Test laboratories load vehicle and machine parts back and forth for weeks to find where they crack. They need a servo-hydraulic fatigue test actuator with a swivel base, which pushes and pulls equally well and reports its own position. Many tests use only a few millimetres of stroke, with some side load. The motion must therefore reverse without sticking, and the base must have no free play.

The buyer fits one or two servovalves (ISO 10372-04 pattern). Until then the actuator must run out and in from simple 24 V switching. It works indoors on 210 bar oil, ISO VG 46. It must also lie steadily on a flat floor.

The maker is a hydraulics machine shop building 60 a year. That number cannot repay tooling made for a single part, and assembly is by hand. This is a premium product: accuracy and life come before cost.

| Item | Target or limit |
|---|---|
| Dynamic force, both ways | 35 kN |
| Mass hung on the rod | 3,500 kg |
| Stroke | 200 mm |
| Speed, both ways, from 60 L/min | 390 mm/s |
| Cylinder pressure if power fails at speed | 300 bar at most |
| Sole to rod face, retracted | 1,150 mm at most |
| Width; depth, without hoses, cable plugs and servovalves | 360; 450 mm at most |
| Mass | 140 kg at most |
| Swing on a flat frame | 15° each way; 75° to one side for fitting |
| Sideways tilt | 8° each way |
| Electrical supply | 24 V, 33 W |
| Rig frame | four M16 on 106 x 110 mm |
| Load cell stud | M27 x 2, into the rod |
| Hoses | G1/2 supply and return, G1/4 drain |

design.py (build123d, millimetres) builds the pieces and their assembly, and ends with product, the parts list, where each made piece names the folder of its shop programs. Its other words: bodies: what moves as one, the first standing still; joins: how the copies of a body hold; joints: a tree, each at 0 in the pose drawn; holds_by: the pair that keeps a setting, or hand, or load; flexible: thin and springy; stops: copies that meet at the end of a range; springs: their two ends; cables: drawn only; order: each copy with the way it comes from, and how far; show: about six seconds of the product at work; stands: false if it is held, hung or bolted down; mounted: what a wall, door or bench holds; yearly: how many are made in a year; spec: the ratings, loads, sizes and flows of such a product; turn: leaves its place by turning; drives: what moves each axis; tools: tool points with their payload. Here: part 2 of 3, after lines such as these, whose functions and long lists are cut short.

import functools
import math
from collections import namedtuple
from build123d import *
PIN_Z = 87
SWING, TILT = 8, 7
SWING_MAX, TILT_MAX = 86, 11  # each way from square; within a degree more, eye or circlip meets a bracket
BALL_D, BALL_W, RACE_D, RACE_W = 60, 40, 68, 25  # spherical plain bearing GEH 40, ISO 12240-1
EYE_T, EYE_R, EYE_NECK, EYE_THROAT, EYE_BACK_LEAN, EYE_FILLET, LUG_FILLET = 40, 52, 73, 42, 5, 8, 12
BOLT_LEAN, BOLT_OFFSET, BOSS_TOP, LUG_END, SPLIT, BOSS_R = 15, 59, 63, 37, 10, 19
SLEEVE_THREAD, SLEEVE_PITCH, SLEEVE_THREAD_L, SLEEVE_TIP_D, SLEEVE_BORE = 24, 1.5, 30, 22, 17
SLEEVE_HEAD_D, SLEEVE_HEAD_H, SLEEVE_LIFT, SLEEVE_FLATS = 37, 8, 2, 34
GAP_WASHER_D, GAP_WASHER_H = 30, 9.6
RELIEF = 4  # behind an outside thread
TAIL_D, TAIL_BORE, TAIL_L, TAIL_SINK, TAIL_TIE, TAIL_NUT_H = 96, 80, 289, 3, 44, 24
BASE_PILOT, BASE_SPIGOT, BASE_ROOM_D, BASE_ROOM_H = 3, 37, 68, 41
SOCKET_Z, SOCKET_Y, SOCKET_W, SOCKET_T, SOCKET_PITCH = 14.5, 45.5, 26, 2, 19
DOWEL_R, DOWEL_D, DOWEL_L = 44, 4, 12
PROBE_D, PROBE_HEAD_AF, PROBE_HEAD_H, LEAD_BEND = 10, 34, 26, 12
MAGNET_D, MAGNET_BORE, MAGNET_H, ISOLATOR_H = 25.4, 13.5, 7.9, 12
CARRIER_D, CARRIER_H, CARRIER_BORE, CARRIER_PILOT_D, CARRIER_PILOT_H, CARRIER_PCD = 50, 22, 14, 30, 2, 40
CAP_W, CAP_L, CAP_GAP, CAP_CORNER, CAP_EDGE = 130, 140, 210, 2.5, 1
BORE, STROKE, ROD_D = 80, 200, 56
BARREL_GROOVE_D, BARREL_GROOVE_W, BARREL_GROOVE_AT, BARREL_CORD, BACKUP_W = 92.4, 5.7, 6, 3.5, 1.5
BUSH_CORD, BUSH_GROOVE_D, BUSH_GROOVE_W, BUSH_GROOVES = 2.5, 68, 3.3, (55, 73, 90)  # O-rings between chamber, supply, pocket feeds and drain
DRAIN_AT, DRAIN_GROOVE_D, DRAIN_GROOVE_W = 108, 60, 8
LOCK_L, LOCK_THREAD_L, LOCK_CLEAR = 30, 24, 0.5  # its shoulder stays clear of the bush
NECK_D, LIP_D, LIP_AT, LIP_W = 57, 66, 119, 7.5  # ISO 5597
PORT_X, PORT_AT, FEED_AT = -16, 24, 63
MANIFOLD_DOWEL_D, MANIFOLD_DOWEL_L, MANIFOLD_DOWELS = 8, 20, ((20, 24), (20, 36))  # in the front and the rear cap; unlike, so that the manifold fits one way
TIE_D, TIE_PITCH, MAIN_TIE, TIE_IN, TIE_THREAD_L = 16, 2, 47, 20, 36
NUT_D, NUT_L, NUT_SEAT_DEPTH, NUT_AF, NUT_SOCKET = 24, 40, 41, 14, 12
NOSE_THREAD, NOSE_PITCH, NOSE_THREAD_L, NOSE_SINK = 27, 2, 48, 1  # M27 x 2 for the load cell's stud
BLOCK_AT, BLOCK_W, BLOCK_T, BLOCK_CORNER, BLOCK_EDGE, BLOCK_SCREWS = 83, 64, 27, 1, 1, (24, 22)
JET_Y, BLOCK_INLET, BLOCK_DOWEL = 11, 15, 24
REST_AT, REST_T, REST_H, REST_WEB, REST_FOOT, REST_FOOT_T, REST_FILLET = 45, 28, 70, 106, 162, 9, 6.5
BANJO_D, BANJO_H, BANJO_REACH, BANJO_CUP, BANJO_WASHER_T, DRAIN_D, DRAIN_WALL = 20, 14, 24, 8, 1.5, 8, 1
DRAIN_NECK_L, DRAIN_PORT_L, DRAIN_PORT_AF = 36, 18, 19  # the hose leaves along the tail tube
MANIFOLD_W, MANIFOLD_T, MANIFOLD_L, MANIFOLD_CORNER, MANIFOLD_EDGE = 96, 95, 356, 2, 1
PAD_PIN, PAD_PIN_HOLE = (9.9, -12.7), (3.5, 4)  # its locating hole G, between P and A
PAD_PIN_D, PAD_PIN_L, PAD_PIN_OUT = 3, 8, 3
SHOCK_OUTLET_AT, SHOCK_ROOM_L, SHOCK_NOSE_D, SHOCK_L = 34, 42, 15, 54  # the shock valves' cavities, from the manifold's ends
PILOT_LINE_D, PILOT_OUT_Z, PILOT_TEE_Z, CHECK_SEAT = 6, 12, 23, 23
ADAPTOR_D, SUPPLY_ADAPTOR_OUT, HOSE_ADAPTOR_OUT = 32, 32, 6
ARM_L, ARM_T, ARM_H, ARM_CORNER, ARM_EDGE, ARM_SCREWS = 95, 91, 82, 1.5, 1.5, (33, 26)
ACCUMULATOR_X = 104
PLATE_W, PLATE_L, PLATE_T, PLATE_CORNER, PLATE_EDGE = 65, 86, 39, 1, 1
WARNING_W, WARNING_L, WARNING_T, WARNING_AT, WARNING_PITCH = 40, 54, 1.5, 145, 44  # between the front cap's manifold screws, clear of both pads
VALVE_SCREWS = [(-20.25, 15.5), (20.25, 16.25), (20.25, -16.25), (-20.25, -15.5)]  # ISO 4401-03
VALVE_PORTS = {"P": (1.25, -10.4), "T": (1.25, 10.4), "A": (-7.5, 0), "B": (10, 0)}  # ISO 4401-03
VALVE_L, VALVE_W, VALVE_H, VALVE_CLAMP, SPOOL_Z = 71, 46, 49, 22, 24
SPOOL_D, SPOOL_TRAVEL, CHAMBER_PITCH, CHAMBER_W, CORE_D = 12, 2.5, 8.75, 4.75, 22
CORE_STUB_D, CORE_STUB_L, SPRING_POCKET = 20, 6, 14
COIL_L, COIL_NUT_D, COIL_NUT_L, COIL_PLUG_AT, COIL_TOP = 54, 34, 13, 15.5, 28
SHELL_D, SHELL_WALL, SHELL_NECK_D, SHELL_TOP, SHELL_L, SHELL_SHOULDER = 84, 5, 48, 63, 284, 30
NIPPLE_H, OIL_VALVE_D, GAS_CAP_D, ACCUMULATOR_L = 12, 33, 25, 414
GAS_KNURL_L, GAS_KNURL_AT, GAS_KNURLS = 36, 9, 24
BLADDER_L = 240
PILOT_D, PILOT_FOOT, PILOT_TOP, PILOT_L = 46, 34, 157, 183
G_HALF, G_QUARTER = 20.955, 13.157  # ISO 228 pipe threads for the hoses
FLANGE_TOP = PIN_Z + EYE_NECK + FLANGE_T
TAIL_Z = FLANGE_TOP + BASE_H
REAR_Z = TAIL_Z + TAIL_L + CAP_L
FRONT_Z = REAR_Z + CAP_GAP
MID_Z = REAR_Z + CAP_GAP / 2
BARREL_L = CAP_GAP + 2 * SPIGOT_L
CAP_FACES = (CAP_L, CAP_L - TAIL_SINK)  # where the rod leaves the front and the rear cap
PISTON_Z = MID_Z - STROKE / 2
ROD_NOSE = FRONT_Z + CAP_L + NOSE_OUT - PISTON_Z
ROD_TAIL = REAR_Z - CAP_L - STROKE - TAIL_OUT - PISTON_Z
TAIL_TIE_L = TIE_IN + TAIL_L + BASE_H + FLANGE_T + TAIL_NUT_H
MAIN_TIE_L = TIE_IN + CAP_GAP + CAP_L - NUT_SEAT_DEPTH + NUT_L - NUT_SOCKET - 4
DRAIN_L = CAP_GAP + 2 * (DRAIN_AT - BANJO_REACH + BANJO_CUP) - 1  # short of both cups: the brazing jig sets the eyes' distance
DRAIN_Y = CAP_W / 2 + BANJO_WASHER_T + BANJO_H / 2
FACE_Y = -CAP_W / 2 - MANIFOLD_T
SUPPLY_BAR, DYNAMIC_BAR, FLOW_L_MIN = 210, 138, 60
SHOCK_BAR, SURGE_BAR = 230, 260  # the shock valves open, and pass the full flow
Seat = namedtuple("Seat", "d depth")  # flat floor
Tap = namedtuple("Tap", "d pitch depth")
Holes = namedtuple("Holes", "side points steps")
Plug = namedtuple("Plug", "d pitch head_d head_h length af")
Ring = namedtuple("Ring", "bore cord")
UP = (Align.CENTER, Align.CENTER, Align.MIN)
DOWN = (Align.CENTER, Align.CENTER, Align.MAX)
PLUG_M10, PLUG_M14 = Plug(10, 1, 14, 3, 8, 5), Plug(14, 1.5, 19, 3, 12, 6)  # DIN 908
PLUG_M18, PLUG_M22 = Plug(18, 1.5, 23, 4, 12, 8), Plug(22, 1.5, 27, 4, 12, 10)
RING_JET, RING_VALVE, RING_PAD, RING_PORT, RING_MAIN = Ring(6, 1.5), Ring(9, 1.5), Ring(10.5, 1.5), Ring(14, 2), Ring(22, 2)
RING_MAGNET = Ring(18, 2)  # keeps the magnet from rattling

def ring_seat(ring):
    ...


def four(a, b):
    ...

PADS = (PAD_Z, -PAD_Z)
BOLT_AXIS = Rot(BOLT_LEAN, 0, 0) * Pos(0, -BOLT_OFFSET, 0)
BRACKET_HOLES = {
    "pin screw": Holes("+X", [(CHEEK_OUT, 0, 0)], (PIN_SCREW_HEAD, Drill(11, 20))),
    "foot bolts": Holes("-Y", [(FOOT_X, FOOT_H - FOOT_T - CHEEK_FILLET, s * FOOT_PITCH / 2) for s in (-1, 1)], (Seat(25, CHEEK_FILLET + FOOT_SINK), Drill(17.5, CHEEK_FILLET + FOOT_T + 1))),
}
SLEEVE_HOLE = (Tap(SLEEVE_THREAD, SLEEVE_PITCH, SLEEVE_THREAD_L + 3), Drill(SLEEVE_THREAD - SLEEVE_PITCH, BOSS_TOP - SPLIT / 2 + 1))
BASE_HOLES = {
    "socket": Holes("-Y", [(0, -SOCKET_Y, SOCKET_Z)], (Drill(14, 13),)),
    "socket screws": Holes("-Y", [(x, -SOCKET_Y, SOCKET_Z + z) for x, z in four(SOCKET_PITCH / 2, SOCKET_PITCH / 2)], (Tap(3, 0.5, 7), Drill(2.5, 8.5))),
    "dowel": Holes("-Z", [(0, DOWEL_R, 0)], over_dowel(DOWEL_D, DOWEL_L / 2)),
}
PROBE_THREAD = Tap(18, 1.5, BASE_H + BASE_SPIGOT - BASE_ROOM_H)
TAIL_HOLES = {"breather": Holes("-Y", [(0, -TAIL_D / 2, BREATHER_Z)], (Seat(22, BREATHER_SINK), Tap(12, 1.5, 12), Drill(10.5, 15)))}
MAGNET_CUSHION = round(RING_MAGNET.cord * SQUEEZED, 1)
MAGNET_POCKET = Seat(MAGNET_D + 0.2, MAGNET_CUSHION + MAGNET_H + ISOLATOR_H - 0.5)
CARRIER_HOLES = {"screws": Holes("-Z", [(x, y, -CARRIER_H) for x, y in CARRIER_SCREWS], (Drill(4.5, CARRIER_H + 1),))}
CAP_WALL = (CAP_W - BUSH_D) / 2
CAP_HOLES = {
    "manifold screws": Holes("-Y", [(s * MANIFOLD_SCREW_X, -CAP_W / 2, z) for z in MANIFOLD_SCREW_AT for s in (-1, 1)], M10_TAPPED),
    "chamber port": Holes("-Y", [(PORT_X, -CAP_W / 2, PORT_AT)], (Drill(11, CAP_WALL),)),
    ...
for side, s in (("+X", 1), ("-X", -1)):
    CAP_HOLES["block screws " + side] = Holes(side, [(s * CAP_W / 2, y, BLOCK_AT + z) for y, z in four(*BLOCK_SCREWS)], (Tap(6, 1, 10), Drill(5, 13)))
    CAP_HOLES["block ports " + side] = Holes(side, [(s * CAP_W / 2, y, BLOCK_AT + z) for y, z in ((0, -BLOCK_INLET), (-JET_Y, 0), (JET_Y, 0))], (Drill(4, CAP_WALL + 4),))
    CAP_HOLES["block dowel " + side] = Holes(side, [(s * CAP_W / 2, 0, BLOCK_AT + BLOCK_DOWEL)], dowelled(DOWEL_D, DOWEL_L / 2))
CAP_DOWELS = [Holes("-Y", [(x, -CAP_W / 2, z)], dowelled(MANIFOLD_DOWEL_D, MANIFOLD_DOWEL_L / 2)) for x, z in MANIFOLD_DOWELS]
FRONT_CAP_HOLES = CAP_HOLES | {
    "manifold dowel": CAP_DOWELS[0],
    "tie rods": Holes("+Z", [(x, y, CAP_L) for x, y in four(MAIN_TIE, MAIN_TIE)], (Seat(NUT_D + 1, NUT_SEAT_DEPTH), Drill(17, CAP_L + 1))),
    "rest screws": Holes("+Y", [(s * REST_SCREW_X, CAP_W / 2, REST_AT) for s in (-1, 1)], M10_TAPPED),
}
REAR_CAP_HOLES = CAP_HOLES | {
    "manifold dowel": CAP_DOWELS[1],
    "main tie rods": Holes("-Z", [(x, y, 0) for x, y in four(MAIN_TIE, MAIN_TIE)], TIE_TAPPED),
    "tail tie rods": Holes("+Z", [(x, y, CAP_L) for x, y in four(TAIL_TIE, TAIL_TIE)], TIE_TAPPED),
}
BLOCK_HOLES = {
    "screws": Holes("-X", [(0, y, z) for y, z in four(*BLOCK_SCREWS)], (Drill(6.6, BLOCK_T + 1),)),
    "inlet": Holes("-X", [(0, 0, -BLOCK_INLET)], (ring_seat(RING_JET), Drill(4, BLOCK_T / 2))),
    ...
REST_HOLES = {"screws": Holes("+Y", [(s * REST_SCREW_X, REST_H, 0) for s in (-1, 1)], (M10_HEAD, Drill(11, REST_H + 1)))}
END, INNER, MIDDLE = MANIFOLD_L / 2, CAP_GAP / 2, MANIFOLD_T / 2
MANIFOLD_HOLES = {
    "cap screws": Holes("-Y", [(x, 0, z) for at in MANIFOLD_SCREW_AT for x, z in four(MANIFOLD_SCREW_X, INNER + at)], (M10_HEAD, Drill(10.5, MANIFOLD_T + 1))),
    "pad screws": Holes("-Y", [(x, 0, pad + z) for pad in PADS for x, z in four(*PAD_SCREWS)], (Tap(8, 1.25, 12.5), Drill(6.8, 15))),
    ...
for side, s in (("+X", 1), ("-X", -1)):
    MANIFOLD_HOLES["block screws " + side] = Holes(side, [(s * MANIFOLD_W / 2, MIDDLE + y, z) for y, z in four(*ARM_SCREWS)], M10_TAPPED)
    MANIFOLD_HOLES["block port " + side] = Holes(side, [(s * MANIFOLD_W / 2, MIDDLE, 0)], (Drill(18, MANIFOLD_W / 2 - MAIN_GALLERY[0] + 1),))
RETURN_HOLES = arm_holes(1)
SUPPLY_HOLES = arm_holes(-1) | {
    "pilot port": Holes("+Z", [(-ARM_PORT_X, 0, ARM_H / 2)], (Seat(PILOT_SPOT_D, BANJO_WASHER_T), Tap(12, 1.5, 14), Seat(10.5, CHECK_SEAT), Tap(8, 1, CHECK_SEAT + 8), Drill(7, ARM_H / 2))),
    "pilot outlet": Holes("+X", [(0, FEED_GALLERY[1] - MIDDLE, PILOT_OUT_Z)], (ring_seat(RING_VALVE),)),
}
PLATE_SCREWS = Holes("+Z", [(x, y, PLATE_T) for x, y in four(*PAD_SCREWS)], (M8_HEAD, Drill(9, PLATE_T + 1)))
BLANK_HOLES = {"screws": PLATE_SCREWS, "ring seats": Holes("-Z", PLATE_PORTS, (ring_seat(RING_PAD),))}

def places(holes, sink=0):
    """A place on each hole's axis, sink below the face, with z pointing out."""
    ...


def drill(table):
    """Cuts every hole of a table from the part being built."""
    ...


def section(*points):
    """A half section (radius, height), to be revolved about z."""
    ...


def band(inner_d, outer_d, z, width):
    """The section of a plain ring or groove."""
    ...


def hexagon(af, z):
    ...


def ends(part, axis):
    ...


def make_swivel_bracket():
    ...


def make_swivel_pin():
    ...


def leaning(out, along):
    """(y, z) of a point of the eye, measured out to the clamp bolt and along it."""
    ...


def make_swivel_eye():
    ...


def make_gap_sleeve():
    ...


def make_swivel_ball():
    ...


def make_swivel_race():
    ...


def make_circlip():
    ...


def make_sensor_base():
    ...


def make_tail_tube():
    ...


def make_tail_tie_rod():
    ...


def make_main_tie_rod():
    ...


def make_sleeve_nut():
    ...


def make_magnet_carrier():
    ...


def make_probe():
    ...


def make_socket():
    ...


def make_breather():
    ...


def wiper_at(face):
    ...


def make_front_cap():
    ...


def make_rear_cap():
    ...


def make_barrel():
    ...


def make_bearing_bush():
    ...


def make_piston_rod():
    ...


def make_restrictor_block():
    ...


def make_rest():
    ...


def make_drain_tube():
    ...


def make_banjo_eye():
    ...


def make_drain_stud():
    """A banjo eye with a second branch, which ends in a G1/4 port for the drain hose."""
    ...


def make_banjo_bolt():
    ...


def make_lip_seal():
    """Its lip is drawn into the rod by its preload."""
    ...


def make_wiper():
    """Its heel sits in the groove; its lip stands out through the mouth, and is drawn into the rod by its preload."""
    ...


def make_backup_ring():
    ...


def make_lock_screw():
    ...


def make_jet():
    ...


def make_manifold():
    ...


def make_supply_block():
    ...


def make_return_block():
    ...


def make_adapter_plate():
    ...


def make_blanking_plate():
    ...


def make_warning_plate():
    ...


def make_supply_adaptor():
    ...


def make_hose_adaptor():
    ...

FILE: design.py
def make_shock_valve():
    """Inlet in the nose, outlets in the side; its poppet is drawn shut"""
    length = SHOCK_L - PLUG_M18.head_h
    with BuildPart() as valve:
        add(screw_plug(PLUG_M18))
        with Locations((0, 0, -PLUG_M18.length)):
            Cylinder(6, length - PLUG_M18.length, align=DOWN)
        with Locations((0, 0, -length)):
            Cylinder(SHOCK_NOSE_D / 2 - 0.02, SHOCK_L - SHOCK_ROOM_L, align=UP)
            chamfer(valve.faces().sort_by(Axis.Z)[0].edges(), 0.6)
            Cylinder(4, SHOCK_L - SHOCK_ROOM_L, align=UP, mode=Mode.SUBTRACT)
        with Locations(*[plane * Pos(0, PLUG_M18.head_h - SHOCK_OUTLET_AT) for plane in (Plane.XZ, Plane.YZ)]):
            Cylinder(2.5, SHOCK_NOSE_D, mode=Mode.SUBTRACT)
    return valve.part


def make_check_valve():
    """The screen is its tip; its disc is drawn open"""
    with BuildPart() as valve:
        Cylinder(5, 2, align=UP)
        Cylinder(4, 6, align=DOWN)
        Cylinder(3, 9, align=DOWN)
        extrude(hexagon(5, 2), -3, mode=Mode.SUBTRACT)
        Hole(2)
    return valve.part


# ---------------------------------------------------------------- solenoid valve, bought
PORT_MIDDLE = VALVE_PORTS["P"][0]
SPOOL_SHOULDER = VALVE_L / 2 - CORE_STUB_L - SPOOL_TRAVEL
SPRING_L = SPRING_POCKET + SPOOL_TRAVEL
NAME_RIVETS = [(0, 16), (-4, -15)]


def make_valve_body():
    with BuildPart() as body:
        Box(VALVE_L, VALVE_W, VALVE_H, align=UP)
        fillet(body.edges().filter_by(Axis.X).group_by(Axis.Z)[-1], 1)
        with Locations(*[(x, y, VALVE_H) for x, y in VALVE_SCREWS]):
            CounterBoreHole(2.7, 4.6, VALVE_H - VALVE_CLAMP)
        drill({"ports": Holes("-Z", [(x, y, 0) for x, y in VALVE_PORTS.values()], (ring_seat(RING_VALVE), Seat(7.5, 13)))})
        with Locations(Plane.YZ * Pos(0, SPOOL_Z, 0)):  # spool bore and its five chambers
            Cylinder(SPOOL_D / 2, VALVE_L, mode=Mode.SUBTRACT)
            with Locations(*[(0, 0, PORT_MIDDLE + k * CHAMBER_PITCH) for k in range(-2, 3)]):
                Cylinder(9, CHAMBER_W, mode=Mode.SUBTRACT)
            with Locations(*[(0, 0, s * (VALVE_L - CORE_STUB_L) / 2) for s in (-1, 1)]):
                Cylinder(CORE_STUB_D / 2, CORE_STUB_L, mode=Mode.SUBTRACT)
        with Locations(*[(x, y, VALVE_H) for x, y in NAME_RIVETS]):
            Hole(1, 4)
        for k, y in ((-2, 4), (-1, 0), (0, -7), (1, 0), (2, 4)):
            with Locations((PORT_MIDDLE + k * CHAMBER_PITCH, y, 7)):
                Box(CHAMBER_W, 12, SPOOL_Z - 7, align=UP, mode=Mode.SUBTRACT)
        with Locations((PORT_MIDDLE, 10, 7)):
            Box(3.5 * CHAMBER_PITCH, 4.5, 7, align=UP, mode=Mode.SUBTRACT)
    return body.part


def make_valve_plate():
    with BuildPart() as plate:
        with BuildSketch():
            RectangleRounded(VALVE_L - 1, VALVE_W - 2, 1.5)
            with Locations(*VALVE_SCREWS):
                Circle(4.6, mode=Mode.SUBTRACT)
        extrude(amount=0.8)
        with Locations(*NAME_RIVETS):
            Cone(3.4, 2.4, 1.8, align=UP)
            Cylinder(1.003, 3.5, align=DOWN)
        with Locations(*[(x, y, 1.8) for x, y in NAME_RIVETS]):
            Cylinder(1, 0.8, align=DOWN, mode=Mode.SUBTRACT)
    return plate.part


def make_valve_spool():
    half = VALVE_L / 2
    with BuildPart() as spool:
        Cylinder(3.5, 2 * SPOOL_SHOULDER)
        Cylinder(2, VALVE_L + 44)
        with Locations(*[(0, 0, PORT_MIDDLE + s * CHAMBER_PITCH) for s in (-1, 1)]):
            Cylinder(SPOOL_D / 2 - 0.02, CHAMBER_W + 1)
        with Locations(*[(0, 0, s * (SPOOL_SHOULDER - 1.5)) for s in (-1, 1)]):
            Cylinder(SPOOL_D / 2 - 0.02, 3)
        with Locations(*[(0, 0, s * (half + 35)) for s in (-1, 1)]):  # armatures
            Cylinder(CORE_D / 2 - 2.2, 28)
    return spool.part


def make_valve_core():
    with BuildPart() as core:
        Cylinder(CORE_D / 2, COIL_L + COIL_NUT_L + 1, align=UP)
        chamfer(core.faces().sort_by(Axis.Z)[-1].edges(), 1)
        Cylinder(CORE_STUB_D / 2, CORE_STUB_L, align=DOWN)
        with Locations((0, 0, -CORE_STUB_L)):
            Cylinder(4.6, SPRING_POCKET, align=UP, mode=Mode.SUBTRACT)
            Cylinder(2.3, 35, align=UP, mode=Mode.SUBTRACT)
        with Locations((0, 0, 35)):
            Cylinder(CORE_D / 2 - 2, 28 + 2 * SPOOL_TRAVEL + 1, mode=Mode.SUBTRACT)
        with Locations((0, 0, COIL_L + COIL_NUT_L + 1)):  # manual override
            Cylinder(6, 1.5, align=DOWN, mode=Mode.SUBTRACT)
            Cylinder(3, 3, align=DOWN, mode=Mode.SUBTRACT)
    return core.part


def make_valve_coil():
    """Along z from the valve body; y points away from the valve's pad."""
    half = VALVE_W / 2 - 0.5
    with BuildPart() as coil:
        with BuildSketch():
            RectangleRounded(2 * half, 2 * half + 1, 4)
        extrude(amount=COIL_L)
        fillet(coil.faces().sort_by(Axis.Z)[-1].edges(), 3)
        with BuildSketch(Plane.YZ):
            Polygon((half, 0), (COIL_TOP, 0), (COIL_TOP, 31), (COIL_TOP - 2, 32), (COIL_TOP - 2, COIL_L - 7), (half, COIL_L - 3), align=None)
        extrude(amount=15.5, both=True)
        Hole(CORE_D / 2 + 0.02)
        with Locations(Plane.XZ * Pos(0, COIL_PLUG_AT, -COIL_TOP)):
            Cylinder(10, 3, align=UP, mode=Mode.SUBTRACT)
    return coil.part


def make_coil_plug():
    """The pins of EN 175301-803 form A on their round base."""
    with BuildPart() as plug:
        Cylinder(11, 1.5, align=UP)
        Cylinder(10.01, 3, align=DOWN)
        Cylinder(2.5, 5, align=UP)
        with Locations((0, -9, 0), (0, 9, 0)):
            Box(5, 0.8, 13, align=UP)
        with Locations((8, 0, 0)):
            Box(0.8, 6, 14, align=UP)
        with Locations((0, 0, 5)):
            Cylinder(1.5, 4, align=DOWN, mode=Mode.SUBTRACT)
    return plug.part


def make_coil_nut():
    with BuildPart() as nut:
        Cylinder(COIL_NUT_D / 2, COIL_NUT_L, align=UP)
        fillet(nut.faces().sort_by(Axis.Z)[-1].edges(), 2.5)
        Hole(CORE_D / 2)
    return nut.part


# ---------------------------------------------------------------- accumulators, bought; z = 0 is the face of the side block
SHELL_END = SHELL_TOP + SHELL_L


def bottle(wall):
    """The shell's body, less so much wall."""
    r, neck, top, bottom = SHELL_D / 2 - wall, SHELL_NECK_D / 2 - wall / 2, -SHELL_TOP - wall, -SHELL_END + wall
    with BuildPart() as body:
        with BuildSketch(Plane.XZ):
            with BuildLine():
                Polyline((neck, top), (0, top), (0, bottom), (neck, bottom))
                side = Line((r, -SHELL_END + SHELL_SHOULDER + 6), (r, -SHELL_TOP - SHELL_SHOULDER))
                TangentArc(side @ 0, (neck, bottom), tangent=(0, -1))
                TangentArc(side @ 1, (neck, top), tangent=(0, 1))
            make_face()
        revolve(axis=Axis.Z)
    return body.part


def make_accumulator_shell():
    with BuildPart() as shell:
        add(bottle(0))
        add(bottle(SHELL_WALL), mode=Mode.SUBTRACT)
        Cylinder(OIL_VALVE_D / 2, SHELL_END / 2, align=DOWN, mode=Mode.SUBTRACT)
        Cylinder(8, ACCUMULATOR_L, align=DOWN, mode=Mode.SUBTRACT)
    return shell.part


def capsule(wall):
    """The bladder's body, less so much wall."""
    with BuildPart() as body:
        with Locations((0, 0, SHELL_WALL + wall - SHELL_END)):
            Cylinder(SHELL_D / 2 - SHELL_WALL - 1 - wall, BLADDER_L - 2 * wall, align=UP)
        fillet(ends(body, Axis.Z), 24 - wall)
    return body.part


def make_bladder():
    with BuildPart() as bladder:
        add(capsule(0))
        add(capsule(2), mode=Mode.SUBTRACT)
        with Locations((0, 0, SHELL_WALL - SHELL_END)):
            Cylinder(8, 6, mode=Mode.SUBTRACT)
    return bladder.part


def make_oil_valve():
    inside = SHELL_TOP + SHELL_WALL
    with BuildPart() as valve:
        with Locations((0, 0, -NIPPLE_H)):
            Cylinder(OIL_VALVE_D / 2, inside - NIPPLE_H, align=DOWN)
        with Locations((0, 0, -SHELL_TOP)):  # spacer and lock nut
            Cylinder(SHELL_NECK_D / 2 - 0.5, 5, align=UP)
        with Locations((0, 0, 5 - SHELL_TOP)):
            Cylinder(SHELL_NECK_D / 2 + 0.5, 8, align=UP)
            with PolarLocations(SHELL_NECK_D / 2 + 0.5, 4, 20):
                Box(4, 5, 8, align=UP, mode=Mode.SUBTRACT)
        with Locations((0, 0, -NIPPLE_H - 8)), PolarLocations(OIL_VALVE_D / 2, 2, -50):  # spanner flats
            Box(3, OIL_VALVE_D, 16, align=DOWN, mode=Mode.SUBTRACT)
        with Locations((0, 0, -inside)):  # retaining collar
            Cylinder(OIL_VALVE_D / 2 + 4, 3, align=DOWN)
        Hole(9)
        Cylinder(13.5, NIPPLE_H + 17, align=DOWN, mode=Mode.SUBTRACT)
        with Locations((0, 0, -SHELL_TOP + 14)):  # poppet, open on its guide
            Box(OIL_VALVE_D - 4, 3, 8)
            Cylinder(3, 30, align=DOWN)
        with Locations((0, 0, -inside - 10)):
            Cone(12, 8, 4, align=DOWN)
    return valve.part


def make_gas_valve():
    with BuildPart() as valve:
        with Locations((0, 0, -ACCUMULATOR_L)):
            Cylinder(GAS_CAP_D / 2, ACCUMULATOR_L - SHELL_END, align=UP)
        fillet(valve.faces().sort_by(Axis.Z)[0].edges(), 8)
        with Locations((0, 0, GAS_KNURL_AT - ACCUMULATOR_L)), PolarLocations(GAS_CAP_D / 2, GAS_KNURLS):
            Box(1, 1, GAS_KNURL_L, rotation=(0, 0, 45), align=UP, mode=Mode.SUBTRACT)
        extrude(hexagon(30, -SHELL_END - 8), -9)
        with Locations((0, 0, -SHELL_END)):
            Cylinder(SHELL_NECK_D / 2 + 1, 4, align=DOWN)
            Cylinder(15, 8, align=DOWN)
            Cylinder(8, SHELL_WALL + 2, align=UP)
        with Locations((0, 0, SHELL_WALL + 2 - SHELL_END)):
            Cylinder(11, 2, align=UP)
            Cylinder(1.5, 60, mode=Mode.SUBTRACT)
    return valve.part


def make_nipple():
    with BuildPart() as nipple:
        extrude(hexagon(32, 0), -NIPPLE_H)
        with Locations((0, 0, -NIPPLE_H / 2)):
            Cylinder(17.5, NIPPLE_H, mode=Mode.INTERSECT)
            Cylinder(13.5, NIPPLE_H + 28)
        Hole(8)
    return nipple.part


def make_pilot_accumulator():
    with BuildPart() as shell:
        with Locations((0, 0, PILOT_FOOT)):
            Cylinder(PILOT_D / 2, PILOT_TOP - PILOT_FOOT, align=UP)
        chamfer(ends(shell, Axis.Z), 1)
        with Locations((0, 0, PILOT_TOP)), PolarLocations(PILOT_D / 2, 2, 100):
            Box(5, PILOT_D, 9, align=DOWN, mode=Mode.SUBTRACT)
        extrude(hexagon(16, 0), PILOT_FOOT - 10)
        extrude(hexagon(19, PILOT_FOOT), -4)
        Cylinder(4.5, PILOT_L - 5, align=UP)
        Cylinder(6, 11, align=DOWN)
        extrude(hexagon(16, PILOT_TOP + 8), PILOT_L - PILOT_TOP - 11)
        with Locations((0, 0, PILOT_L)):
            Cone(8, 5, 3, align=DOWN)
        with Locations((0, 0, PILOT_FOOT + 10)):  # oil side, piston and gas side
            Cylinder(PILOT_D / 2 - 5, 25, align=UP, mode=Mode.SUBTRACT)
            Cylinder(2.5, PILOT_FOOT + 21, align=DOWN, mode=Mode.SUBTRACT)
        with Locations((0, 0, PILOT_TOP - 14)):
            Cylinder(PILOT_D / 2 - 5, 55, align=DOWN, mode=Mode.SUBTRACT)
    return shell.part


# ---------------------------------------------------------------- standard parts
SOCKET_HEADS = {4: (7, 3), 5: (8.5, 4), 6: (10, 5), 8: (13, 6), 10: (16, 8)}


@functools.cache
def cap_screw(d, length):
    head_d, af = SOCKET_HEADS[d]
    with BuildPart() as screw:
        Cylinder(head_d / 2, d, align=UP)
        Cylinder(d / 2, length, align=DOWN)
        chamfer(ends(screw, Axis.Z), min(0.1 * d, 0.6))
        extrude(hexagon(af, d), -0.55 * d, mode=Mode.SUBTRACT)
    return screw.part


def make_socket_screw():
    with BuildPart() as screw:
        Cylinder(2.8, 2.4, align=UP)
        fillet(screw.faces().sort_by(Axis.Z)[-1].edges(), 1.2)
        Cylinder(1.5, 8, align=DOWN)
        with Locations((0, 0, 2.4)), PolarLocations(0, 2, 0, 180):
            Box(2.8, 0.6, 1.3, align=DOWN, mode=Mode.SUBTRACT)
    return screw.part


def hex_head(af, height):
    corner = af / math.sqrt(3)
    with BuildPart() as head:
        extrude(hexagon(af, 0), height)
        revolve(section((0, 0), (af / 2 - 0.3, 0), (corner + 0.3, 1.4), (corner + 0.3, height - 1.4), (af / 2 - 0.3, height), (0, height)), Axis.Z, mode=Mode.INTERSECT)
    return head.part


def make_clamp_bolt():
    with BuildPart() as bolt:
        add(hex_head(24, 10))
        Cylinder(8, 110, align=DOWN)
    return bolt.part


def make_tall_nut():
    with BuildPart() as nut:
        add(hex_head(24, TAIL_NUT_H))
        Hole(TIE_D / 2)
    return nut.part


@functools.cache
def screw_plug(plug):
    with BuildPart() as part:
        if plug.head_h:
            Cylinder(plug.head_d / 2, plug.head_h, align=UP)
        Cylinder(plug.d / 2, plug.length, align=DOWN)
        chamfer(ends(part, Axis.Z), 0.6)
        extrude(hexagon(plug.af, plug.head_h), -0.8 * plug.af, mode=Mode.SUBTRACT)
    return part.part


@functools.cache
def washer(bore, outside, thickness):
    with BuildPart() as part:
        revolve(band(bore, outside, 0, thickness), Axis.Z)
    return part.part


@functools.cache
def o_ring(ring):
    with BuildPart() as part:
        Torus((ring.bore + ring.cord) / 2, ring.cord / 2)
    return part.part


@functools.cache
def dowel(d, length):
    with BuildPart() as pin:
        Cylinder(d / 2, length, align=UP)
        chamfer(ends(pin, Axis.Z), 0.3)
    return pin.part


# ---------------------------------------------------------------- places
TAPER_PLUG = Plug(18, 1.5, 18, 0, 10, 8)  # DIN 906
BARREL_RING, BUSH_RING = Ring(92, BARREL_CORD), Ring(BUSH_GROOVE_D, BUSH_CORD)
FLIP = Rot(0, 180, 0)
EYE = Pos(0, 0, PIN_Z)
FOOT = EYE * Rot(0, TILT, 0) * Rot(-SWING, 0, 0)
BRACKETS = [FOOT, FOOT * FLIP]
ALONG_X = Location(Plane.YZ)
BOLT = EYE * BOLT_AXIS
BASE = Pos(0, 0, FLANGE_TOP)
TAIL = Pos(0, 0, TAIL_Z)
CAPS = [Pos(0, 0, FRONT_Z), Pos(0, 0, REAR_Z) * FLIP]
BARREL_ENDS = [Pos(0, 0, MID_Z) * turn * Pos(0, 0, BARREL_L / 2 - BARREL_GROOVE_AT - BARREL_GROOVE_W) for turn in (Rot(0, 0, 0), FLIP)]
BLOCKS = [head * Rot(0, 0, turn) * Pos(CAP_W / 2, 0, BLOCK_AT) for head in CAPS for turn in (0, 180)]
BANJOS = [head * Pos(0, CAP_W / 2, DRAIN_AT) * Rot(-90, 0, 0) for head in CAPS]
BANJO_EYES = [place * Pos(0, 0, BANJO_WASHER_T + BANJO_H / 2) * Rot(0, 0, 180) for place in BANJOS]
DOWELS = [BASE * Pos(0, DOWEL_R, -DOWEL_L / 2 - 0.5), *[place * ALONG_X * Pos(0, BLOCK_DOWEL, -DOWEL_L / 2) for place in BLOCKS]]
REST = CAPS[0] * Pos(0, CAP_W / 2, REST_AT)
ROD = Pos(0, 0, PISTON_Z)
CARRIER = ROD * Pos(0, 0, ROD_TAIL)
MANIFOLD = Pos(0, FACE_Y, MID_Z)
ARMS = [(MANIFOLD * Pos(s * MANIFOLD_W / 2, MIDDLE, 0), table) for s, table in ((-1, SUPPLY_HOLES), (1, RETURN_HOLES))]
PLATES = [MANIFOLD * Pos(0, 0, pad) * Rot(90, 0, 0) for pad in PADS]
VALVE = PLATES[0] * Pos(0, 0, PLATE_T)
SPOOL = VALVE * Pos(0, 0, SPOOL_Z) * ALONG_X
COILS = [VALVE * Rot(0, 0, turn) * Pos(VALVE_L / 2, 0, SPOOL_Z) * ALONG_X for turn in (0, 180)]
ACCUMULATORS = [Pos(s * ACCUMULATOR_X, FACE_Y + MIDDLE, MID_Z - ARM_H / 2) for s in (-1, 1)]


def fitted(place, holes, sink=None):
    """Where a screw or plug bears in each of these holes: on the floor of their seat, if they have one."""
    if sink is None:
        sink = holes.steps[0].depth if isinstance(holes.steps[0], Seat) else 0
    return [place * spot for spot in places(holes, sink)]


def ringed(place, holes):
    return fitted(place, holes, holes.steps[0].depth / 2)


def in_manifold(*names):
    return [spot for name in names for spot in fitted(MANIFOLD, MANIFOLD_HOLES[name])]


if __name__ == "__main__":
    bracket, tail_tie, main_tie, tall_nut, sleeve_nut = make_swivel_bracket(), make_tail_tie_rod(), make_main_tie_rod(), make_tall_nut(), make_sleeve_nut()
    bush, block, jet, lock_screw, backup = make_bearing_bush(), make_restrictor_block(), make_jet(), make_lock_screw(), make_backup_ring()
    lip_seal, wiper, banjo_bolt, shock_valve = make_lip_seal(), make_wiper(), make_banjo_bolt(), make_shock_valve()
    core, coil, coil_plug, coil_nut, socket_screw = make_valve_core(), make_valve_coil(), make_coil_plug(), make_coil_nut(), make_socket_screw()
    shell, bladder, oil_valve, gas_valve, nipple = make_accumulator_shell(), make_bladder(), make_oil_valve(), make_gas_valve(), make_nipple()
    sealing_washer = washer(12.2, 18, BANJO_WASHER_T)
    assembly = Compound(children=[
        *[place * bracket for place in BRACKETS],  # Swivel bracket
        FOOT * ALONG_X * make_swivel_pin(),  # Swivel pin-1
        *[spot * cap_screw(10, 25) for place in BRACKETS for spot in fitted(place, BRACKET_HOLES["pin screw"])],  # Pin screw
        FOOT * ALONG_X * make_swivel_ball(),  # Swivel ball-1
        EYE * ALONG_X * make_swivel_race(),  # Swivel race-1
        EYE * Rot(BOLT_LEAN, 0, 0) * ALONG_X * Pos(0, 0, RACE_W / 2) * make_circlip(),  # Circlip-1
        EYE * make_swivel_eye(),  # Swivel eye-1
        BOLT * Pos(0, 0, -SPLIT / 2) * washer(17, GAP_WASHER_D, GAP_WASHER_H),  # Spherical washers-1
        BOLT * Pos(0, 0, BOSS_TOP + SLEEVE_LIFT) * make_gap_sleeve(),  # Gap sleeve-1
        BOLT * Pos(0, 0, BOSS_TOP + SLEEVE_LIFT + SLEEVE_HEAD_H) * make_clamp_bolt(),  # Clamp bolt-1
        *[place * dowel(DOWEL_D, DOWEL_L) for place in DOWELS],  # Dowel
        BASE * make_sensor_base(),  # Sensor base-1
        BASE * Pos(0, 0, BASE_ROOM_H) * make_probe(),  # Stroke probe-1
        BASE * Pos(0, -SOCKET_Y, SOCKET_Z) * Rot(90, 0, 0) * make_socket(),  # Sensor socket-1
        *[spot * socket_screw for spot in fitted(BASE, BASE_HOLES["socket screws"], -SOCKET_T)],  # Socket screw
        TAIL * make_tail_tube(),  # Tail tube-1
        fitted(TAIL, TAIL_HOLES["breather"])[0] * make_breather(),  # Breather-1
        *[Pos(x, y, PIN_Z + EYE_NECK - TAIL_NUT_H) * tail_tie for x, y in four(TAIL_TIE, TAIL_TIE)],  # Tail tie rod
        *[Pos(x, y, PIN_Z + EYE_NECK - TAIL_NUT_H) * tall_nut for x, y in four(TAIL_TIE, TAIL_TIE)],  # Tall nut
        CAPS[0] * make_front_cap(),  # Front cap-1
        CAPS[1] * make_rear_cap(),  # Rear cap-1
        *[head * bush for head in CAPS],  # Bearing bush
        *[head * Pos(0, 0, z + BUSH_GROOVE_W / 2) * o_ring(BUSH_RING) for head in CAPS for z in BUSH_GROOVES],  # Bush O-ring
        *[spot * lock_screw for head in CAPS for spot in fitted(head, CAP_HOLES["bush lock"], CAP_WALL - LOCK_CLEAR - LOCK_THREAD_L)],  # Bush lock screw
        *[head * Pos(0, 0, LIP_AT) * lip_seal for head in CAPS],  # Lip seal
        *[head * Pos(0, 0, wiper_at(face)) * wiper for head, face in zip(CAPS, CAP_FACES)],  # Wiper
        *[fitted(head, holes, MANIFOLD_DOWEL_L / 2)[0] * dowel(MANIFOLD_DOWEL_D, MANIFOLD_DOWEL_L) for head, holes in zip(CAPS, CAP_DOWELS)],  # Manifold dowel
        *[place * block for place in BLOCKS],  # Restrictor block
        *[spot * jet for place in BLOCKS for spot in fitted(place, BLOCK_HOLES["jets"])],  # Jet
        *[spot * o_ring(RING_JET) for place in BLOCKS for name in ("inlet", "jets") for spot in ringed(place, BLOCK_HOLES[name])],  # Restrictor O-ring
        *[place * ALONG_X * Pos(y, z, BLOCK_T) * cap_screw(6, 35) for place in BLOCKS for y, z in four(*BLOCK_SCREWS)],  # Restrictor screw
        *[spot * screw_plug(PLUG_M14) for place in BLOCKS for name in ("front gallery", "back gallery") for spot in fitted(place, BLOCK_HOLES[name])],  # Plug M14
        *[spot * screw_plug(PLUG_M10) for place in BLOCKS for spot in fitted(place, BLOCK_HOLES["riser"])],  # Plug M10
        Pos(0, 0, MID_Z) * make_barrel(),  # Barrel-1
        *[end * Pos(0, 0, (BARREL_GROOVE_W + BACKUP_W) / 2) * o_ring(BARREL_RING) for end in BARREL_ENDS],  # Barrel O-ring
        *[end * backup for end in BARREL_ENDS],  # Back-up ring
        *[Pos(x, y, REAR_Z - TIE_IN) * main_tie for x, y in four(MAIN_TIE, MAIN_TIE)],  # Main tie rod
        *[spot * sleeve_nut for spot in fitted(CAPS[0], FRONT_CAP_HOLES["tie rods"])],  # Sleeve nut
        ROD * make_piston_rod(),  # Piston rod-1
        CARRIER * make_magnet_carrier(),  # Magnet carrier-1
        CARRIER * Pos(0, 0, CARRIER_PILOT_H - MAGNET_POCKET.depth + MAGNET_CUSHION / 2) * o_ring(RING_MAGNET),  # Magnet O-ring-1
        CARRIER * Pos(0, 0, CARRIER_PILOT_H + 0.5 - ISOLATOR_H - MAGNET_H) * washer(MAGNET_BORE, MAGNET_D, MAGNET_H),  # Ring magnet-1
        CARRIER * Pos(0, 0, CARRIER_PILOT_H + 0.5 - ISOLATOR_H) * washer(MAGNET_BORE, MAGNET_D, ISOLATOR_H),  # Isolating washer-1
        *[spot * cap_screw(4, 30) for spot in fitted(CARRIER, CARRIER_HOLES["screws"])],  # Magnet screw
        REST * make_rest(),  # Rest-1
        *[spot * cap_screw(10, 70) for spot in fitted(REST, REST_HOLES["screws"])],  # Rest screw
        Pos(0, DRAIN_Y, MID_Z - DRAIN_L / 2) * make_drain_tube(),  # Drain tube-1
        BANJO_EYES[0] * make_banjo_eye(),  # Banjo eye-1
        BANJO_EYES[1] * make_drain_stud(),  # Drain stud-1

        *[place * Pos(0, 0, z) * sealing_washer for z in (0, BANJO_WASHER_T + BANJO_H) for place in BANJOS],  # Sealing washer
        *[place * Pos(0, 0, BANJO_H + 2 * BANJO_WASHER_T) * banjo_bolt for place in BANJOS],  # Banjo bolt
        MANIFOLD * make_manifold(),  # Manifold-1
        *[spot * cap_screw(10, 95) for spot in in_manifold("cap screws")],  # Manifold screw
        *[spot * screw_plug(PLUG_M14) for spot in in_manifold("pressure cross drillings", "shock valve outlets", "return cross drillings")],  # Plug M14
        *[spot * screw_plug(PLUG_M18) for spot in in_manifold("gallery B, front", "gallery A, rear")],  # Plug M18
        *[spot * shock_valve for spot in in_manifold("gallery A, front", "gallery B, rear")],  # Shock valve
        *[spot * screw_plug(PLUG_M22) for spot in in_manifold("return gallery", "pressure gallery")],  # Plug M22
        *[spot * screw_plug(TAPER_PLUG) for spot in in_manifold("feed gallery, front", "feed gallery, rear")],  # Taper plug
        *[spot * o_ring(RING_PORT) for spot in ringed(MANIFOLD, MANIFOLD_HOLES["chamber ports"])],  # Port O-ring
        *[spot * o_ring(RING_MAIN) for spot in ringed(MANIFOLD, MANIFOLD_HOLES["feed pockets"])],  # Main O-ring
        ARMS[0][0] * make_supply_block(),  # Supply block-1
        ARMS[1][0] * make_return_block(),  # Return block-1
        *[spot * o_ring(RING_MAIN) for place, table in ARMS for spot in ringed(place, table["ring seat"])],  # Main O-ring
        *[spot * cap_screw(10, 95) for place, table in ARMS for spot in fitted(place, table["screws"])],  # Manifold screw
        *[spot * screw_plug(PLUG_M14) for place, table in ARMS for spot in fitted(place, table["test point"])],  # Plug M14
        fitted(ARMS[0][0], SUPPLY_HOLES["hose port"])[0] * make_supply_adaptor(),  # Supply adaptor-1
        fitted(ARMS[1][0], RETURN_HOLES["hose port"])[0] * make_hose_adaptor(),  # Hose adaptor-1
        fitted(ARMS[0][0], SUPPLY_HOLES["pilot port"], CHECK_SEAT)[0] * make_check_valve(),  # Check valve-1
        ringed(ARMS[0][0], SUPPLY_HOLES["pilot outlet"])[0] * o_ring(RING_VALVE),  # Pilot O-ring-1
        PLATES[0] * make_adapter_plate(),  # Adapter plate-1
        PLATES[0] * Pos(*PAD_PIN, -PAD_PIN_OUT) * dowel(PAD_PIN_D, PAD_PIN_L),  # Pad pin-1
        PLATES[1] * make_blanking_plate(),  # Blanking plate-1
        *[spot * o_ring(RING_PAD) for place in PLATES for spot in ringed(place, BLANK_HOLES["ring seats"])],  # Pad O-ring
        *[spot * cap_screw(8, 40) for place in PLATES for spot in fitted(place, PLATE_SCREWS)],  # Pad screw
        VALVE * make_valve_body(),  # Valve body-1
        VALVE * Pos(0, 0, VALVE_H) * make_valve_plate(),  # Valve plate-1
        SPOOL * make_valve_spool(),  # Valve spool-1
        *[place * core for place in COILS],  # Core tube
        *[place * Pos(0, 0, -CORE_STUB_L - SPOOL_TRAVEL) * washer(6.4, 8.4, SPRING_L) for place in COILS],  # Centring spring
        *[place * coil for place in COILS],  # Valve coil
        *[place * Pos(0, COIL_TOP, COIL_PLUG_AT) * Rot(-90, 0, -90) * coil_plug for place in COILS],  # Coil plug
        *[place * Pos(0, 0, COIL_L) * coil_nut for place in COILS],  # Coil nut
        *[VALVE * Pos(x, y, ring_seat(RING_VALVE).depth / 2) * o_ring(RING_VALVE) for x, y in VALVE_PORTS.values()],  # Valve O-ring
        *[VALVE * Pos(x, y, VALVE_CLAMP) * cap_screw(5, 30) for x, y in VALVE_SCREWS],  # Valve screw
        *[place * nipple for place in ACCUMULATORS],  # Accumulator nipple
        *[place * oil_valve for place in ACCUMULATORS],  # Oil valve
        *[place * shell for place in ACCUMULATORS],  # Accumulator shell
        *[place * bladder for place in ACCUMULATORS],  # Bladder
        *[place * gas_valve for place in ACCUMULATORS],  # Gas valve
        fitted(ARMS[0][0], SUPPLY_HOLES["pilot port"])[0] * sealing_washer,  # Sealing washer-5
        ACCUMULATORS[0] * Pos(0, 0, ARM_H) * make_pilot_accumulator(),  # Pilot accumulator-1
        MANIFOLD * Pos(0, 0, WARNING_AT) * Rot(90, 0, 0) * make_warning_plate(),  # Warning plate-1
        *[spot * socket_screw for spot in fitted(MANIFOLD, MANIFOLD_HOLES["warning screws"], -WARNING_T)],  # Socket screw
    ])


# ---------------------------------------------------------------- product
def copies(name, first, last=None):
    return [f"{name}-{k}" for k in range(first, (last or first) + 1)]


def thread(male, d, pitch, start, end):
    return {"male": male, "d": d, "pitch": pitch, "from": [0, 0, start], "to": [0, 0, end]}


def tapped(holes):
    tap = next(step for step in holes.steps if isinstance(step, Tap))
    return [{"male": False, "d": tap.d, "pitch": tap.pitch, "from": list(a.position), "to": list(b.position)} for a, b in zip(places(holes), places(holes, tap.depth))]


def made(name, material, finish, threads=()):
    return {name: {"folder": name.lower().replace(" ", "_"), "material": material, "finish": finish, **({"threads": list(threads)} if threads else {})}}


def plug_piece(plug):
    return {"bought": f"DIN 908 screw plug M{plug.d}x{plug.pitch} with captive NBR seal", "material": "steel", "finish": "zinc steel", "threads": [thread(True, plug.d, plug.pitch, 0, -plug.length)]}


def ring_piece(ring):
    return {"bought": f"ORING {ring.bore}x{ring.cord}", "material": "rubber NBR", "finish": "black rubber"}


def screw_piece(size):
    return {"bought": "ISO4762 " + size, "finish": BLACK}


def adaptor_piece(out):
    return {"bought": f"port adaptor M27x2 to G1/2, {out} high, with captive NBR seal", "material": "steel", "finish": "zinc steel", "threads": [thread(True, 27, 2, 0, -16), thread(False, G_HALF, 1.814, out, out - 14)]}


def tie_threads(length):
    return [thread(True, TIE_D, TIE_PITCH, 0, TIE_THREAD_L), thread(True, TIE_D, TIE_PITCH, length, length - TIE_THREAD_L)]


def way(place, direction=(0, 0, 1)):
    return [round(v, 6) for v in (place * Pos(*direction)).position - place.position]


def put(names, direction=None, travel=None):
    return {"put": [names] if isinstance(names, str) else names, **({"from": list(direction), "travel": travel} if direction else {})}


ALLOY, STEEL, S355, MILD, BRONZE, ALUMINIUM = "alloy steel 42CrMo4", "steel C45", "structural steel S355", "mild steel S235", "phosphor bronze", "aluminium 6061-T6"
BLACK, NICKEL = "blackened steel", "nickel"
SWIVEL_BEARING = "spherical plain bearing GEH 40 UK, PTFE lined, 40x68x40"
SOLENOID_VALVE = "4/3 directional solenoid valve ISO 4401-03, closed centre, spring centred, 350 bar 80 L/min, coils 24 V 30 W"
ACCUMULATOR = "bladder accumulator 1 L 315 bar, NBR bladder, port M27x2"
X, Y, Z, LEFT, FRONT, BELOW = (1, 0, 0), (0, 1, 0), (0, 0, 1), (-1, 0, 0), (0, -1, 0), (0, 0, -1)


def restrictor_steps(k):
    """Restrictor block k is fitted out aside, then screwed to its cap."""
    place = BLOCKS[k - 1]
    out, back = way(place, X), way(place, LEFT)
    return [
        put(f"Dowel-{k + 1}", out, 10),
        {"group": f"restrictor {k}", "steps": [
            put(f"Restrictor block-{k}"),
            put(f"Plug M14-{2 * k - 1}", way(place, FRONT), 20),
            put(f"Plug M14-{2 * k}", way(place, Y), 20),
            put(f"Plug M10-{k}", way(place, BELOW), 15),
            put(copies("Jet", 2 * k - 1, 2 * k), back, 10),
            put(copies("Restrictor O-ring", 3 * k - 2, 3 * k), back, 5)]},
        put(f"@restrictor {k}", out, 20),
        put(copies("Restrictor screw", 4 * k - 3, 4 * k), out, 40),
    ]


def head_steps(k, name):
    inward, outward = way(CAPS[k - 1], BELOW), way(CAPS[k - 1])
    return [
        put(name),
        put(f"Manifold dowel-{k}", FRONT, 15),
        {"group": f"bush {k}", "steps": [put(f"Bearing bush-{k}"), put(f"Bush O-ring-{3 * k - 2}", inward, 15), put(f"Bush O-ring-{3 * k - 1}", inward, 30), put(f"Bush O-ring-{3 * k}", outward, 30)]},
        put(f"@bush {k}", inward, 120),
        put(f"Bush lock screw-{k}", FRONT, 40),
        put(f"Lip seal-{k}", outward, 25),
        put(f"Wiper-{k}", outward, 15),
        *restrictor_steps(2 * k - 1), *restrictor_steps(2 * k),
    ]


def side_block_steps(k, name, out, adaptor, *more):
    accumulator = [f"{part}-{k}" for part in ("Oil valve", "Accumulator shell", "Bladder", "Gas valve")]
    return [
        {"group": name, "steps": [put(name + "-1"), put(f"Main O-ring-{k + 2}", [-v for v in out], 5), put(f"Plug M14-{k + 14}", FRONT, 20), *more]},
        put("@" + name, out, 20),
        put(copies("Manifold screw", 4 * k + 5, 4 * k + 8), out, 110),
        put(adaptor, out, 25),
        put(f"Accumulator nipple-{k}", BELOW, 20),
        put(accumulator, BELOW, 20),
    ]


def plate_steps(k, name, *more):
    return [
        {"group": name, "steps": [put(name + "-1"), put(copies("Pad O-ring", 4 * k - 3, 4 * k), Y, 5), *more]},
        put("@" + name, FRONT, 20),
        put(copies("Pad screw", 4 * k - 3, 4 * k), FRONT, 50),
    ]


VALVE_PARTS = ["Valve body-1", "Valve plate-1", "Valve spool-1", *[name for part in ("Core tube", "Centring spring", "Valve coil", "Coil plug", "Coil nut") for name in copies(part, 1, 2)]]
FOOT_PARTS = [*copies("Swivel bracket", 1, 2), "Swivel pin-1", *copies("Pin screw", 1, 2), "Swivel ball-1"]
ROD_PARTS = ["Piston rod-1", "Magnet carrier-1", "Magnet O-ring-1", "Ring magnet-1", "Isolating washer-1", *copies("Magnet screw", 1, 3)]
COUNTS = {
    "Swivel race": 1, "Circlip": 1, "Swivel eye": 1, "Spherical washers": 1, "Gap sleeve": 1, "Clamp bolt": 1, "Dowel": 5, "Sensor base": 1, "Stroke probe": 1,
    "Sensor socket": 1, "Socket screw": 6, "Tail tube": 1, "Breather": 1, "Tail tie rod": 4, "Tall nut": 4, "Front cap": 1, "Rear cap": 1, "Bearing bush": 2,
    "Bush lock screw": 2, "Bush O-ring": 6, "Manifold dowel": 2, "Lip seal": 2, "Wiper": 2, "Restrictor block": 4, "Jet": 8, "Restrictor O-ring": 12, "Restrictor screw": 16,
    "Plug M14": 16, "Plug M10": 4, "Barrel": 1, "Barrel O-ring": 2, "Back-up ring": 2, "Main tie rod": 4, "Sleeve nut": 4, "Rest": 1, "Rest screw": 2, "Drain tube": 1,
    "Banjo eye": 1, "Sealing washer": 5, "Banjo bolt": 2, "Drain stud": 1, "Manifold": 1, "Manifold screw": 16, "Plug M18": 2, "Plug M22": 2, "Taper plug": 2,
    "Port O-ring": 2, "Main O-ring": 4, "Supply block": 1, "Return block": 1, "Hose adaptor": 1, "Adapter plate": 1, "Blanking plate": 1, "Pad O-ring": 8, "Pad screw": 8,
    "Valve body": 1, "Valve plate": 1, "Core tube": 2, "Centring spring": 2, "Valve coil": 2, "Coil plug": 2, "Coil nut": 2, "Valve O-ring": 4, "Valve screw": 4, "Accumulator nipple": 2,
    "Oil valve": 2, "Accumulator shell": 2, "Bladder": 2, "Gas valve": 2, "Pilot accumulator": 1, "Shock valve": 2, "Check valve": 1, "Pilot O-ring": 1, "Supply adaptor": 1, "Pad pin": 1, "Warning plate": 1,
}
SUPPLY_PORT, RETURN_PORT = ([s * (MANIFOLD_W / 2 + ARM_L + out - 6), FACE_Y + MIDDLE, MID_Z] for s, out in ((-1, SUPPLY_ADAPTOR_OUT), (1, HOSE_ADAPTOR_OUT)))
FRONT_CHAMBER, REAR_CHAMBER = (list((head * Pos(PORT_X, -CAP_W / 2 + 10, PORT_AT)).position) for head in CAPS)
HEAD_Z = BASE_ROOM_H - PROBE_HEAD_H
LEAD = [  # one slack loop, so that the socket can be drawn out and soldered
    (0, 0, HEAD_Z, BELOW), (0, LEAD_BEND, HEAD_Z - LEAD_BEND, Y), (LEAD_BEND, 2 * LEAD_BEND, HEAD_Z - LEAD_BEND, X), (2 * LEAD_BEND, LEAD_BEND, HEAD_Z - LEAD_BEND, FRONT),
    (LEAD_BEND, 0, HEAD_Z - LEAD_BEND, LEFT), (0, -LEAD_BEND, HEAD_Z - LEAD_BEND + 2, FRONT), (0, 10 - SOCKET_Y, SOCKET_Z, FRONT),
]

product = {
    "name": "Servo-hydraulic test actuator, 35 kN, 200 mm stroke",
    "yearly": 60,
    "pieces": {
        **made("Swivel bracket", STEEL, BLACK),
        **made("Swivel pin", ALLOY, "steel"),
        **made("Swivel eye", ALLOY, BLACK, [{"male": False, "d": SLEEVE_THREAD, "pitch": SLEEVE_PITCH, "from": [0, *leaning(BOLT_OFFSET, BOSS_TOP)], "to": [0, *leaning(BOLT_OFFSET, BOSS_TOP - SLEEVE_HOLE[0].depth)]}]),
        **made("Gap sleeve", ALLOY, BLACK, [thread(True, SLEEVE_THREAD, SLEEVE_PITCH, -SLEEVE_THREAD_L, -RELIEF)]),
        **made("Sensor base", STEEL, BLACK),
        **made("Tail tube", S355, BLACK),
        **made("Tail tie rod", ALLOY, BLACK, tie_threads(TAIL_TIE_L)),
        **made("Main tie rod", ALLOY, BLACK, tie_threads(MAIN_TIE_L)),
        **made("Sleeve nut", ALLOY, BLACK, [thread(False, TIE_D, TIE_PITCH, 0, NUT_L - NUT_SOCKET)]),
        **made("Front cap", ALLOY, BLACK),
        **made("Rear cap", ALLOY, BLACK, tapped(REAR_CAP_HOLES["main tie rods"]) + tapped(REAR_CAP_HOLES["tail tie rods"])),
        **made("Barrel", STEEL, BLACK),
        **made("Bearing bush", BRONZE, BRONZE),
        **made("Restrictor block", STEEL, BLACK),
        **made("Piston rod", ALLOY, "chrome", [thread(False, NOSE_THREAD, NOSE_PITCH, ROD_NOSE, ROD_NOSE - NOSE_THREAD_L)]),
        **made("Magnet carrier", ALUMINIUM, "aluminium"),
        **made("Rest", S355, BLACK),
        **made("Drain tube", MILD, BLACK),
        **made("Manifold", STEEL, NICKEL),
        **made("Supply block", STEEL, NICKEL),
        **made("Return block", STEEL, NICKEL),
        **made("Adapter plate", STEEL, NICKEL),
        **made("Blanking plate", STEEL, NICKEL),
        "Swivel ball": {"bought": SWIVEL_BEARING, "material": "bearing steel 100Cr6", "finish": "chrome"},
        "Swivel race": {"bought": SWIVEL_BEARING, "material": "bearing steel 100Cr6", "finish": BLACK},
        "Circlip": {"bought": "DIN 472 circlip 68x2.5", "material": "spring steel", "finish": BLACK, "flexible": True},
        "Spherical washers": {"bought": "DIN 6319 C and D spherical washer pair 17", "material": "steel", "finish": BLACK},
        "Clamp bolt": {"bought": "ISO4017 M16x110", "finish": BLACK},
        "Tall nut": {"bought": "DIN 6330 nut M16, 1.5 d high", "material": "steel", "finish": BLACK, "threads": [thread(False, TIE_D, TIE_PITCH, 0, TAIL_NUT_H)]},
        "Dowel": {"bought": f"ISO2338 {DOWEL_D}x{DOWEL_L}"},
        "Manifold dowel": {"bought": f"ISO2338 {MANIFOLD_DOWEL_D}x{MANIFOLD_DOWEL_L}"},
        "Pad pin": {"bought": f"ISO2338 {PAD_PIN_D}x{PAD_PIN_L}"},
        "Pin screw": screw_piece("M10x25"),
        "Rest screw": screw_piece("M10x70"),
        "Manifold screw": screw_piece("M10x95"),
        "Pad screw": screw_piece("M8x40"),
        "Restrictor screw": screw_piece("M6x35"),
        "Valve screw": screw_piece("M5x30"),
        "Magnet screw": {"bought": "ISO4762 M4x30", "finish": "stainless steel"},
        "Socket screw": {"bought": "ISO7045 M3x8", "finish": "stainless steel"},
        "Bush lock screw": {"bought": "dog-point set screw M12x30 to ISO 4028, with thread seal", "material": "steel", "finish": BLACK, "threads": [thread(True, 12, 1.75, 0, -LOCK_THREAD_L)]},
        "Jet": {"bought": "orifice screw M4 with collar, jet 0.4", "material": "brass", "finish": "brass", "threads": [thread(True, 4, 0.7, 0, -4)]},
        "Plug M10": plug_piece(PLUG_M10),
        "Plug M14": plug_piece(PLUG_M14),
        "Plug M18": plug_piece(PLUG_M18),
        "Plug M22": plug_piece(PLUG_M22),
        "Taper plug": plug_piece(TAPER_PLUG) | {"bought": "DIN 906 taper plug M18x1.5, precoated with curing thread seal for 400 bar"},
        "Shock valve": plug_piece(PLUG_M18) | {"bought": f"screw-in relief cartridge M18x1.5, direct acting, set to {SHOCK_BAR} bar, {FLOW_L_MIN} L/min, with captive NBR seals"},
        "Check valve": {"bought": "screw-in check insert M8x1 with 0.1 mm screen, 350 bar, 10 L/min", "material": "stainless steel 304", "finish": "stainless steel", "threads": [thread(True, 8, 1, 0, -6)]},
        "Supply adaptor": adaptor_piece(SUPPLY_ADAPTOR_OUT),
        "Hose adaptor": adaptor_piece(HOSE_ADAPTOR_OUT),
        "Accumulator nipple": {"bought": "double nipple M27x2 with captive NBR seals", "material": "steel", "finish": "zinc steel", "threads": [thread(True, 27, 2, 0, 14), thread(True, 27, 2, -NIPPLE_H, -NIPPLE_H - 14)]},
        "Breather": {"bought": "sintered brass breather vent M12x1.5", "material": "brass", "finish": "brass", "threads": [thread(True, 12, 1.5, 0, -6)]},
        "Banjo eye": {"bought": "DIN 7642 banjo eye 12 for tube 8", "material": "steel", "finish": BLACK},
        "Banjo bolt": {"bought": "DIN 7643 banjo bolt M12x1.5", "material": "steel", "finish": "zinc steel", "threads": [thread(True, 12, 1.5, -BANJO_H, -BANJO_H - 13)]},
        "Drain stud": {"bought": "double banjo eye 12 for tube 8, with G1/4 female port", "material": "steel", "finish": BLACK, "threads": [
            {"male": False, "d": G_QUARTER, "pitch": 1.337, "from": [0, DRAIN_NECK_L + DRAIN_PORT_L, 0], "to": [0, DRAIN_NECK_L + DRAIN_PORT_L - 12, 0]}]},
        "Sealing washer": {"bought": "DIN 7603 copper washer 12x18x1.5", "material": "copper", "finish": "copper"},
        "Warning plate": {"bought": f"engraved plate {WARNING_W}x{WARNING_L}x{WARNING_T}: HUNG LOAD SINKS. PROP IT BEFORE WORKING UNDER IT. MOVE IT BY SERVOVALVE ONLY.", "material": "aluminium", "finish": "#f2c200 paint"},
        "Restrictor O-ring": ring_piece(RING_JET),
        "Pilot O-ring": ring_piece(RING_VALVE),
        "Bush O-ring": ring_piece(BUSH_RING),
        "Valve O-ring": ring_piece(RING_VALVE),
        "Pad O-ring": ring_piece(RING_PAD),
        "Port O-ring": ring_piece(RING_PORT),
        "Main O-ring": ring_piece(RING_MAIN),
        "Barrel O-ring": ring_piece(BARREL_RING),
        "Magnet O-ring": ring_piece(RING_MAGNET),
        "Back-up ring": {"bought": "split PTFE back-up ring 92.4x98x1.5", "material": "PTFE", "finish": "white plastic", "flexible": True},
        "Lip seal": {"bought": "low-pressure rod seal 56x66x7.5, polyurethane", "material": "TPU", "finish": "blue rubber"},
        "Wiper": {"bought": "rod wiper 56x64x5/8, polyurethane", "material": "TPU", "finish": "blue rubber"},
        "Stroke probe": {"bought": "magnetostrictive position sensor, 205 mm, 24 V 2.4 W, 0-10 V, M18x1.5, with lead", "material": "stainless steel 304", "finish": "stainless steel", "grams": 260, "threads": [thread(True, PROBE_THREAD.d, PROBE_THREAD.pitch, 0, PROBE_THREAD.depth)]},
        "Ring magnet": {"bought": "position ring magnet 25.4x13.5x7.9", "material": "ferrite", "finish": "dark grey plastic", "grams": 10},
        "Isolating washer": {"bought": "non-magnetic spacer 25.4x13.5x12", "material": "acetal (POM)", "finish": "white plastic"},
        "Sensor socket": {"bought": "circular flange socket, 6 pins, keyed, 250 V 5 A", "material": "aluminium", "finish": NICKEL, "grams": 15},
        "Valve body": {"bought": SOLENOID_VALVE, "material": "cast iron", "finish": "#3f7fc4 paint", "grams": 850, "threads": [
            {"male": False, "d": CORE_STUB_D, "pitch": 1, "from": [s * VALVE_L / 2, 0, SPOOL_Z], "to": [s * (VALVE_L / 2 - CORE_STUB_L), 0, SPOOL_Z]} for s in (-1, 1)]},
        "Valve plate": {"bought": SOLENOID_VALVE, "material": "aluminium", "finish": "#4a7fdc paint", "grams": 7},
        "Valve spool": {"bought": SOLENOID_VALVE, "material": "steel", "finish": "steel", "grams": 140},
        "Core tube": {"bought": SOLENOID_VALVE, "material": "steel", "finish": "brass", "grams": 130, "threads": [thread(True, CORE_STUB_D, 1, 0, -CORE_STUB_L), thread(True, CORE_D, 1, COIL_L - 2, COIL_L + COIL_NUT_L)]},
        "Centring spring": {"bought": SOLENOID_VALVE, "material": "spring steel", "finish": "steel", "grams": 1},
        "Valve coil": {"bought": SOLENOID_VALVE, "material": "PA6-GF30", "finish": "#1478bd plastic", "grams": 380},
        "Coil plug": {"bought": SOLENOID_VALVE, "material": "PA6-GF30", "finish": "black plastic", "grams": 4},
        "Coil nut": {"bought": SOLENOID_VALVE, "material": "PA6-GF30", "finish": "black plastic", "grams": 9, "threads": [thread(False, CORE_D, 1, 0, COIL_NUT_L)]},
        "Accumulator shell": {"bought": ACCUMULATOR, "material": "steel", "finish": "#d3d8dc paint"},
        "Bladder": {"bought": ACCUMULATOR, "material": "rubber NBR", "finish": "black rubber"},
        "Oil valve": {"bought": ACCUMULATOR, "material": "steel", "finish": "zinc steel", "threads": [thread(False, 27, 2, -NIPPLE_H, -NIPPLE_H - 17)]},
        "Gas valve": {"bought": ACCUMULATOR, "material": "steel", "finish": "zinc steel"},
        "Pilot accumulator": {"bought": "piston accumulator 0.08 L 250 bar, M12x1.5", "material": "stainless steel 304", "finish": "chrome", "threads": [thread(True, 12, 1.5, 0, -11)]},
    },
    "bodies": {
        "foot": FOOT_PARTS,
        "cylinder": [name for piece, count in COUNTS.items() for name in copies(piece, 1, count)],
        "rod": ROD_PARTS,
        "spool": ["Valve spool-1"],
    },
    "joins": [
        *[["Swivel pin-1", name, "press"] for name in ("Swivel ball-1", *copies("Swivel bracket", 1, 2))],
        *[[f"Dowel-{k}", name, "press"] for k, name in enumerate(("Swivel eye-1", "Front cap-1", "Front cap-1", "Rear cap-1", "Rear cap-1"), 1)],
        ["Manifold dowel-1", "Front cap-1", "press"],
        ["Manifold dowel-2", "Rear cap-1", "press"],
        ["Pad pin-1", "Adapter plate-1", "press"],
        *[[name, "Drain tube-1", "braze"] for name in ("Banjo eye-1", "Drain stud-1")],
        ["Valve plate-1", "Valve body-1", "press"],
        *[[f"Coil plug-{k}", f"Valve coil-{k}", "press"] for k in (1, 2)],  # the valve's maker moulds the pins into the coil
    ],
    # The swivel is passive: in the rig the rod's nose is bolted to the specimen, which carries and guides the cylinder.
    # The ranges are the swivel's own; bolted to a wide flat frame, the clamp boss meets that frame about 20 degrees past square.
    "joints": [
        {"name": "swivel", "type": "ball", "on": "foot", "moves": "cylinder", "at": [0, 0, PIN_Z], "axis": way(FOOT, X),
         "range": {"turn": [90 - SWING - SWING_MAX, 90 - SWING + SWING_MAX], "lean": [-TILT - TILT_MAX, TILT_MAX - TILT], "tilt": [-5, 7]}, "holds_by": "load"},
        {"name": "stroke", "type": "slide", "on": "cylinder", "moves": "rod", "at": [0, 0, PISTON_Z], "axis": Z, "range": [0, STROKE]},
        {"name": "spool", "type": "slide", "on": "cylinder", "moves": "spool", "at": list(SPOOL.position), "axis": X, "range": [-SPOOL_TRAVEL, SPOOL_TRAVEL]},
    ],
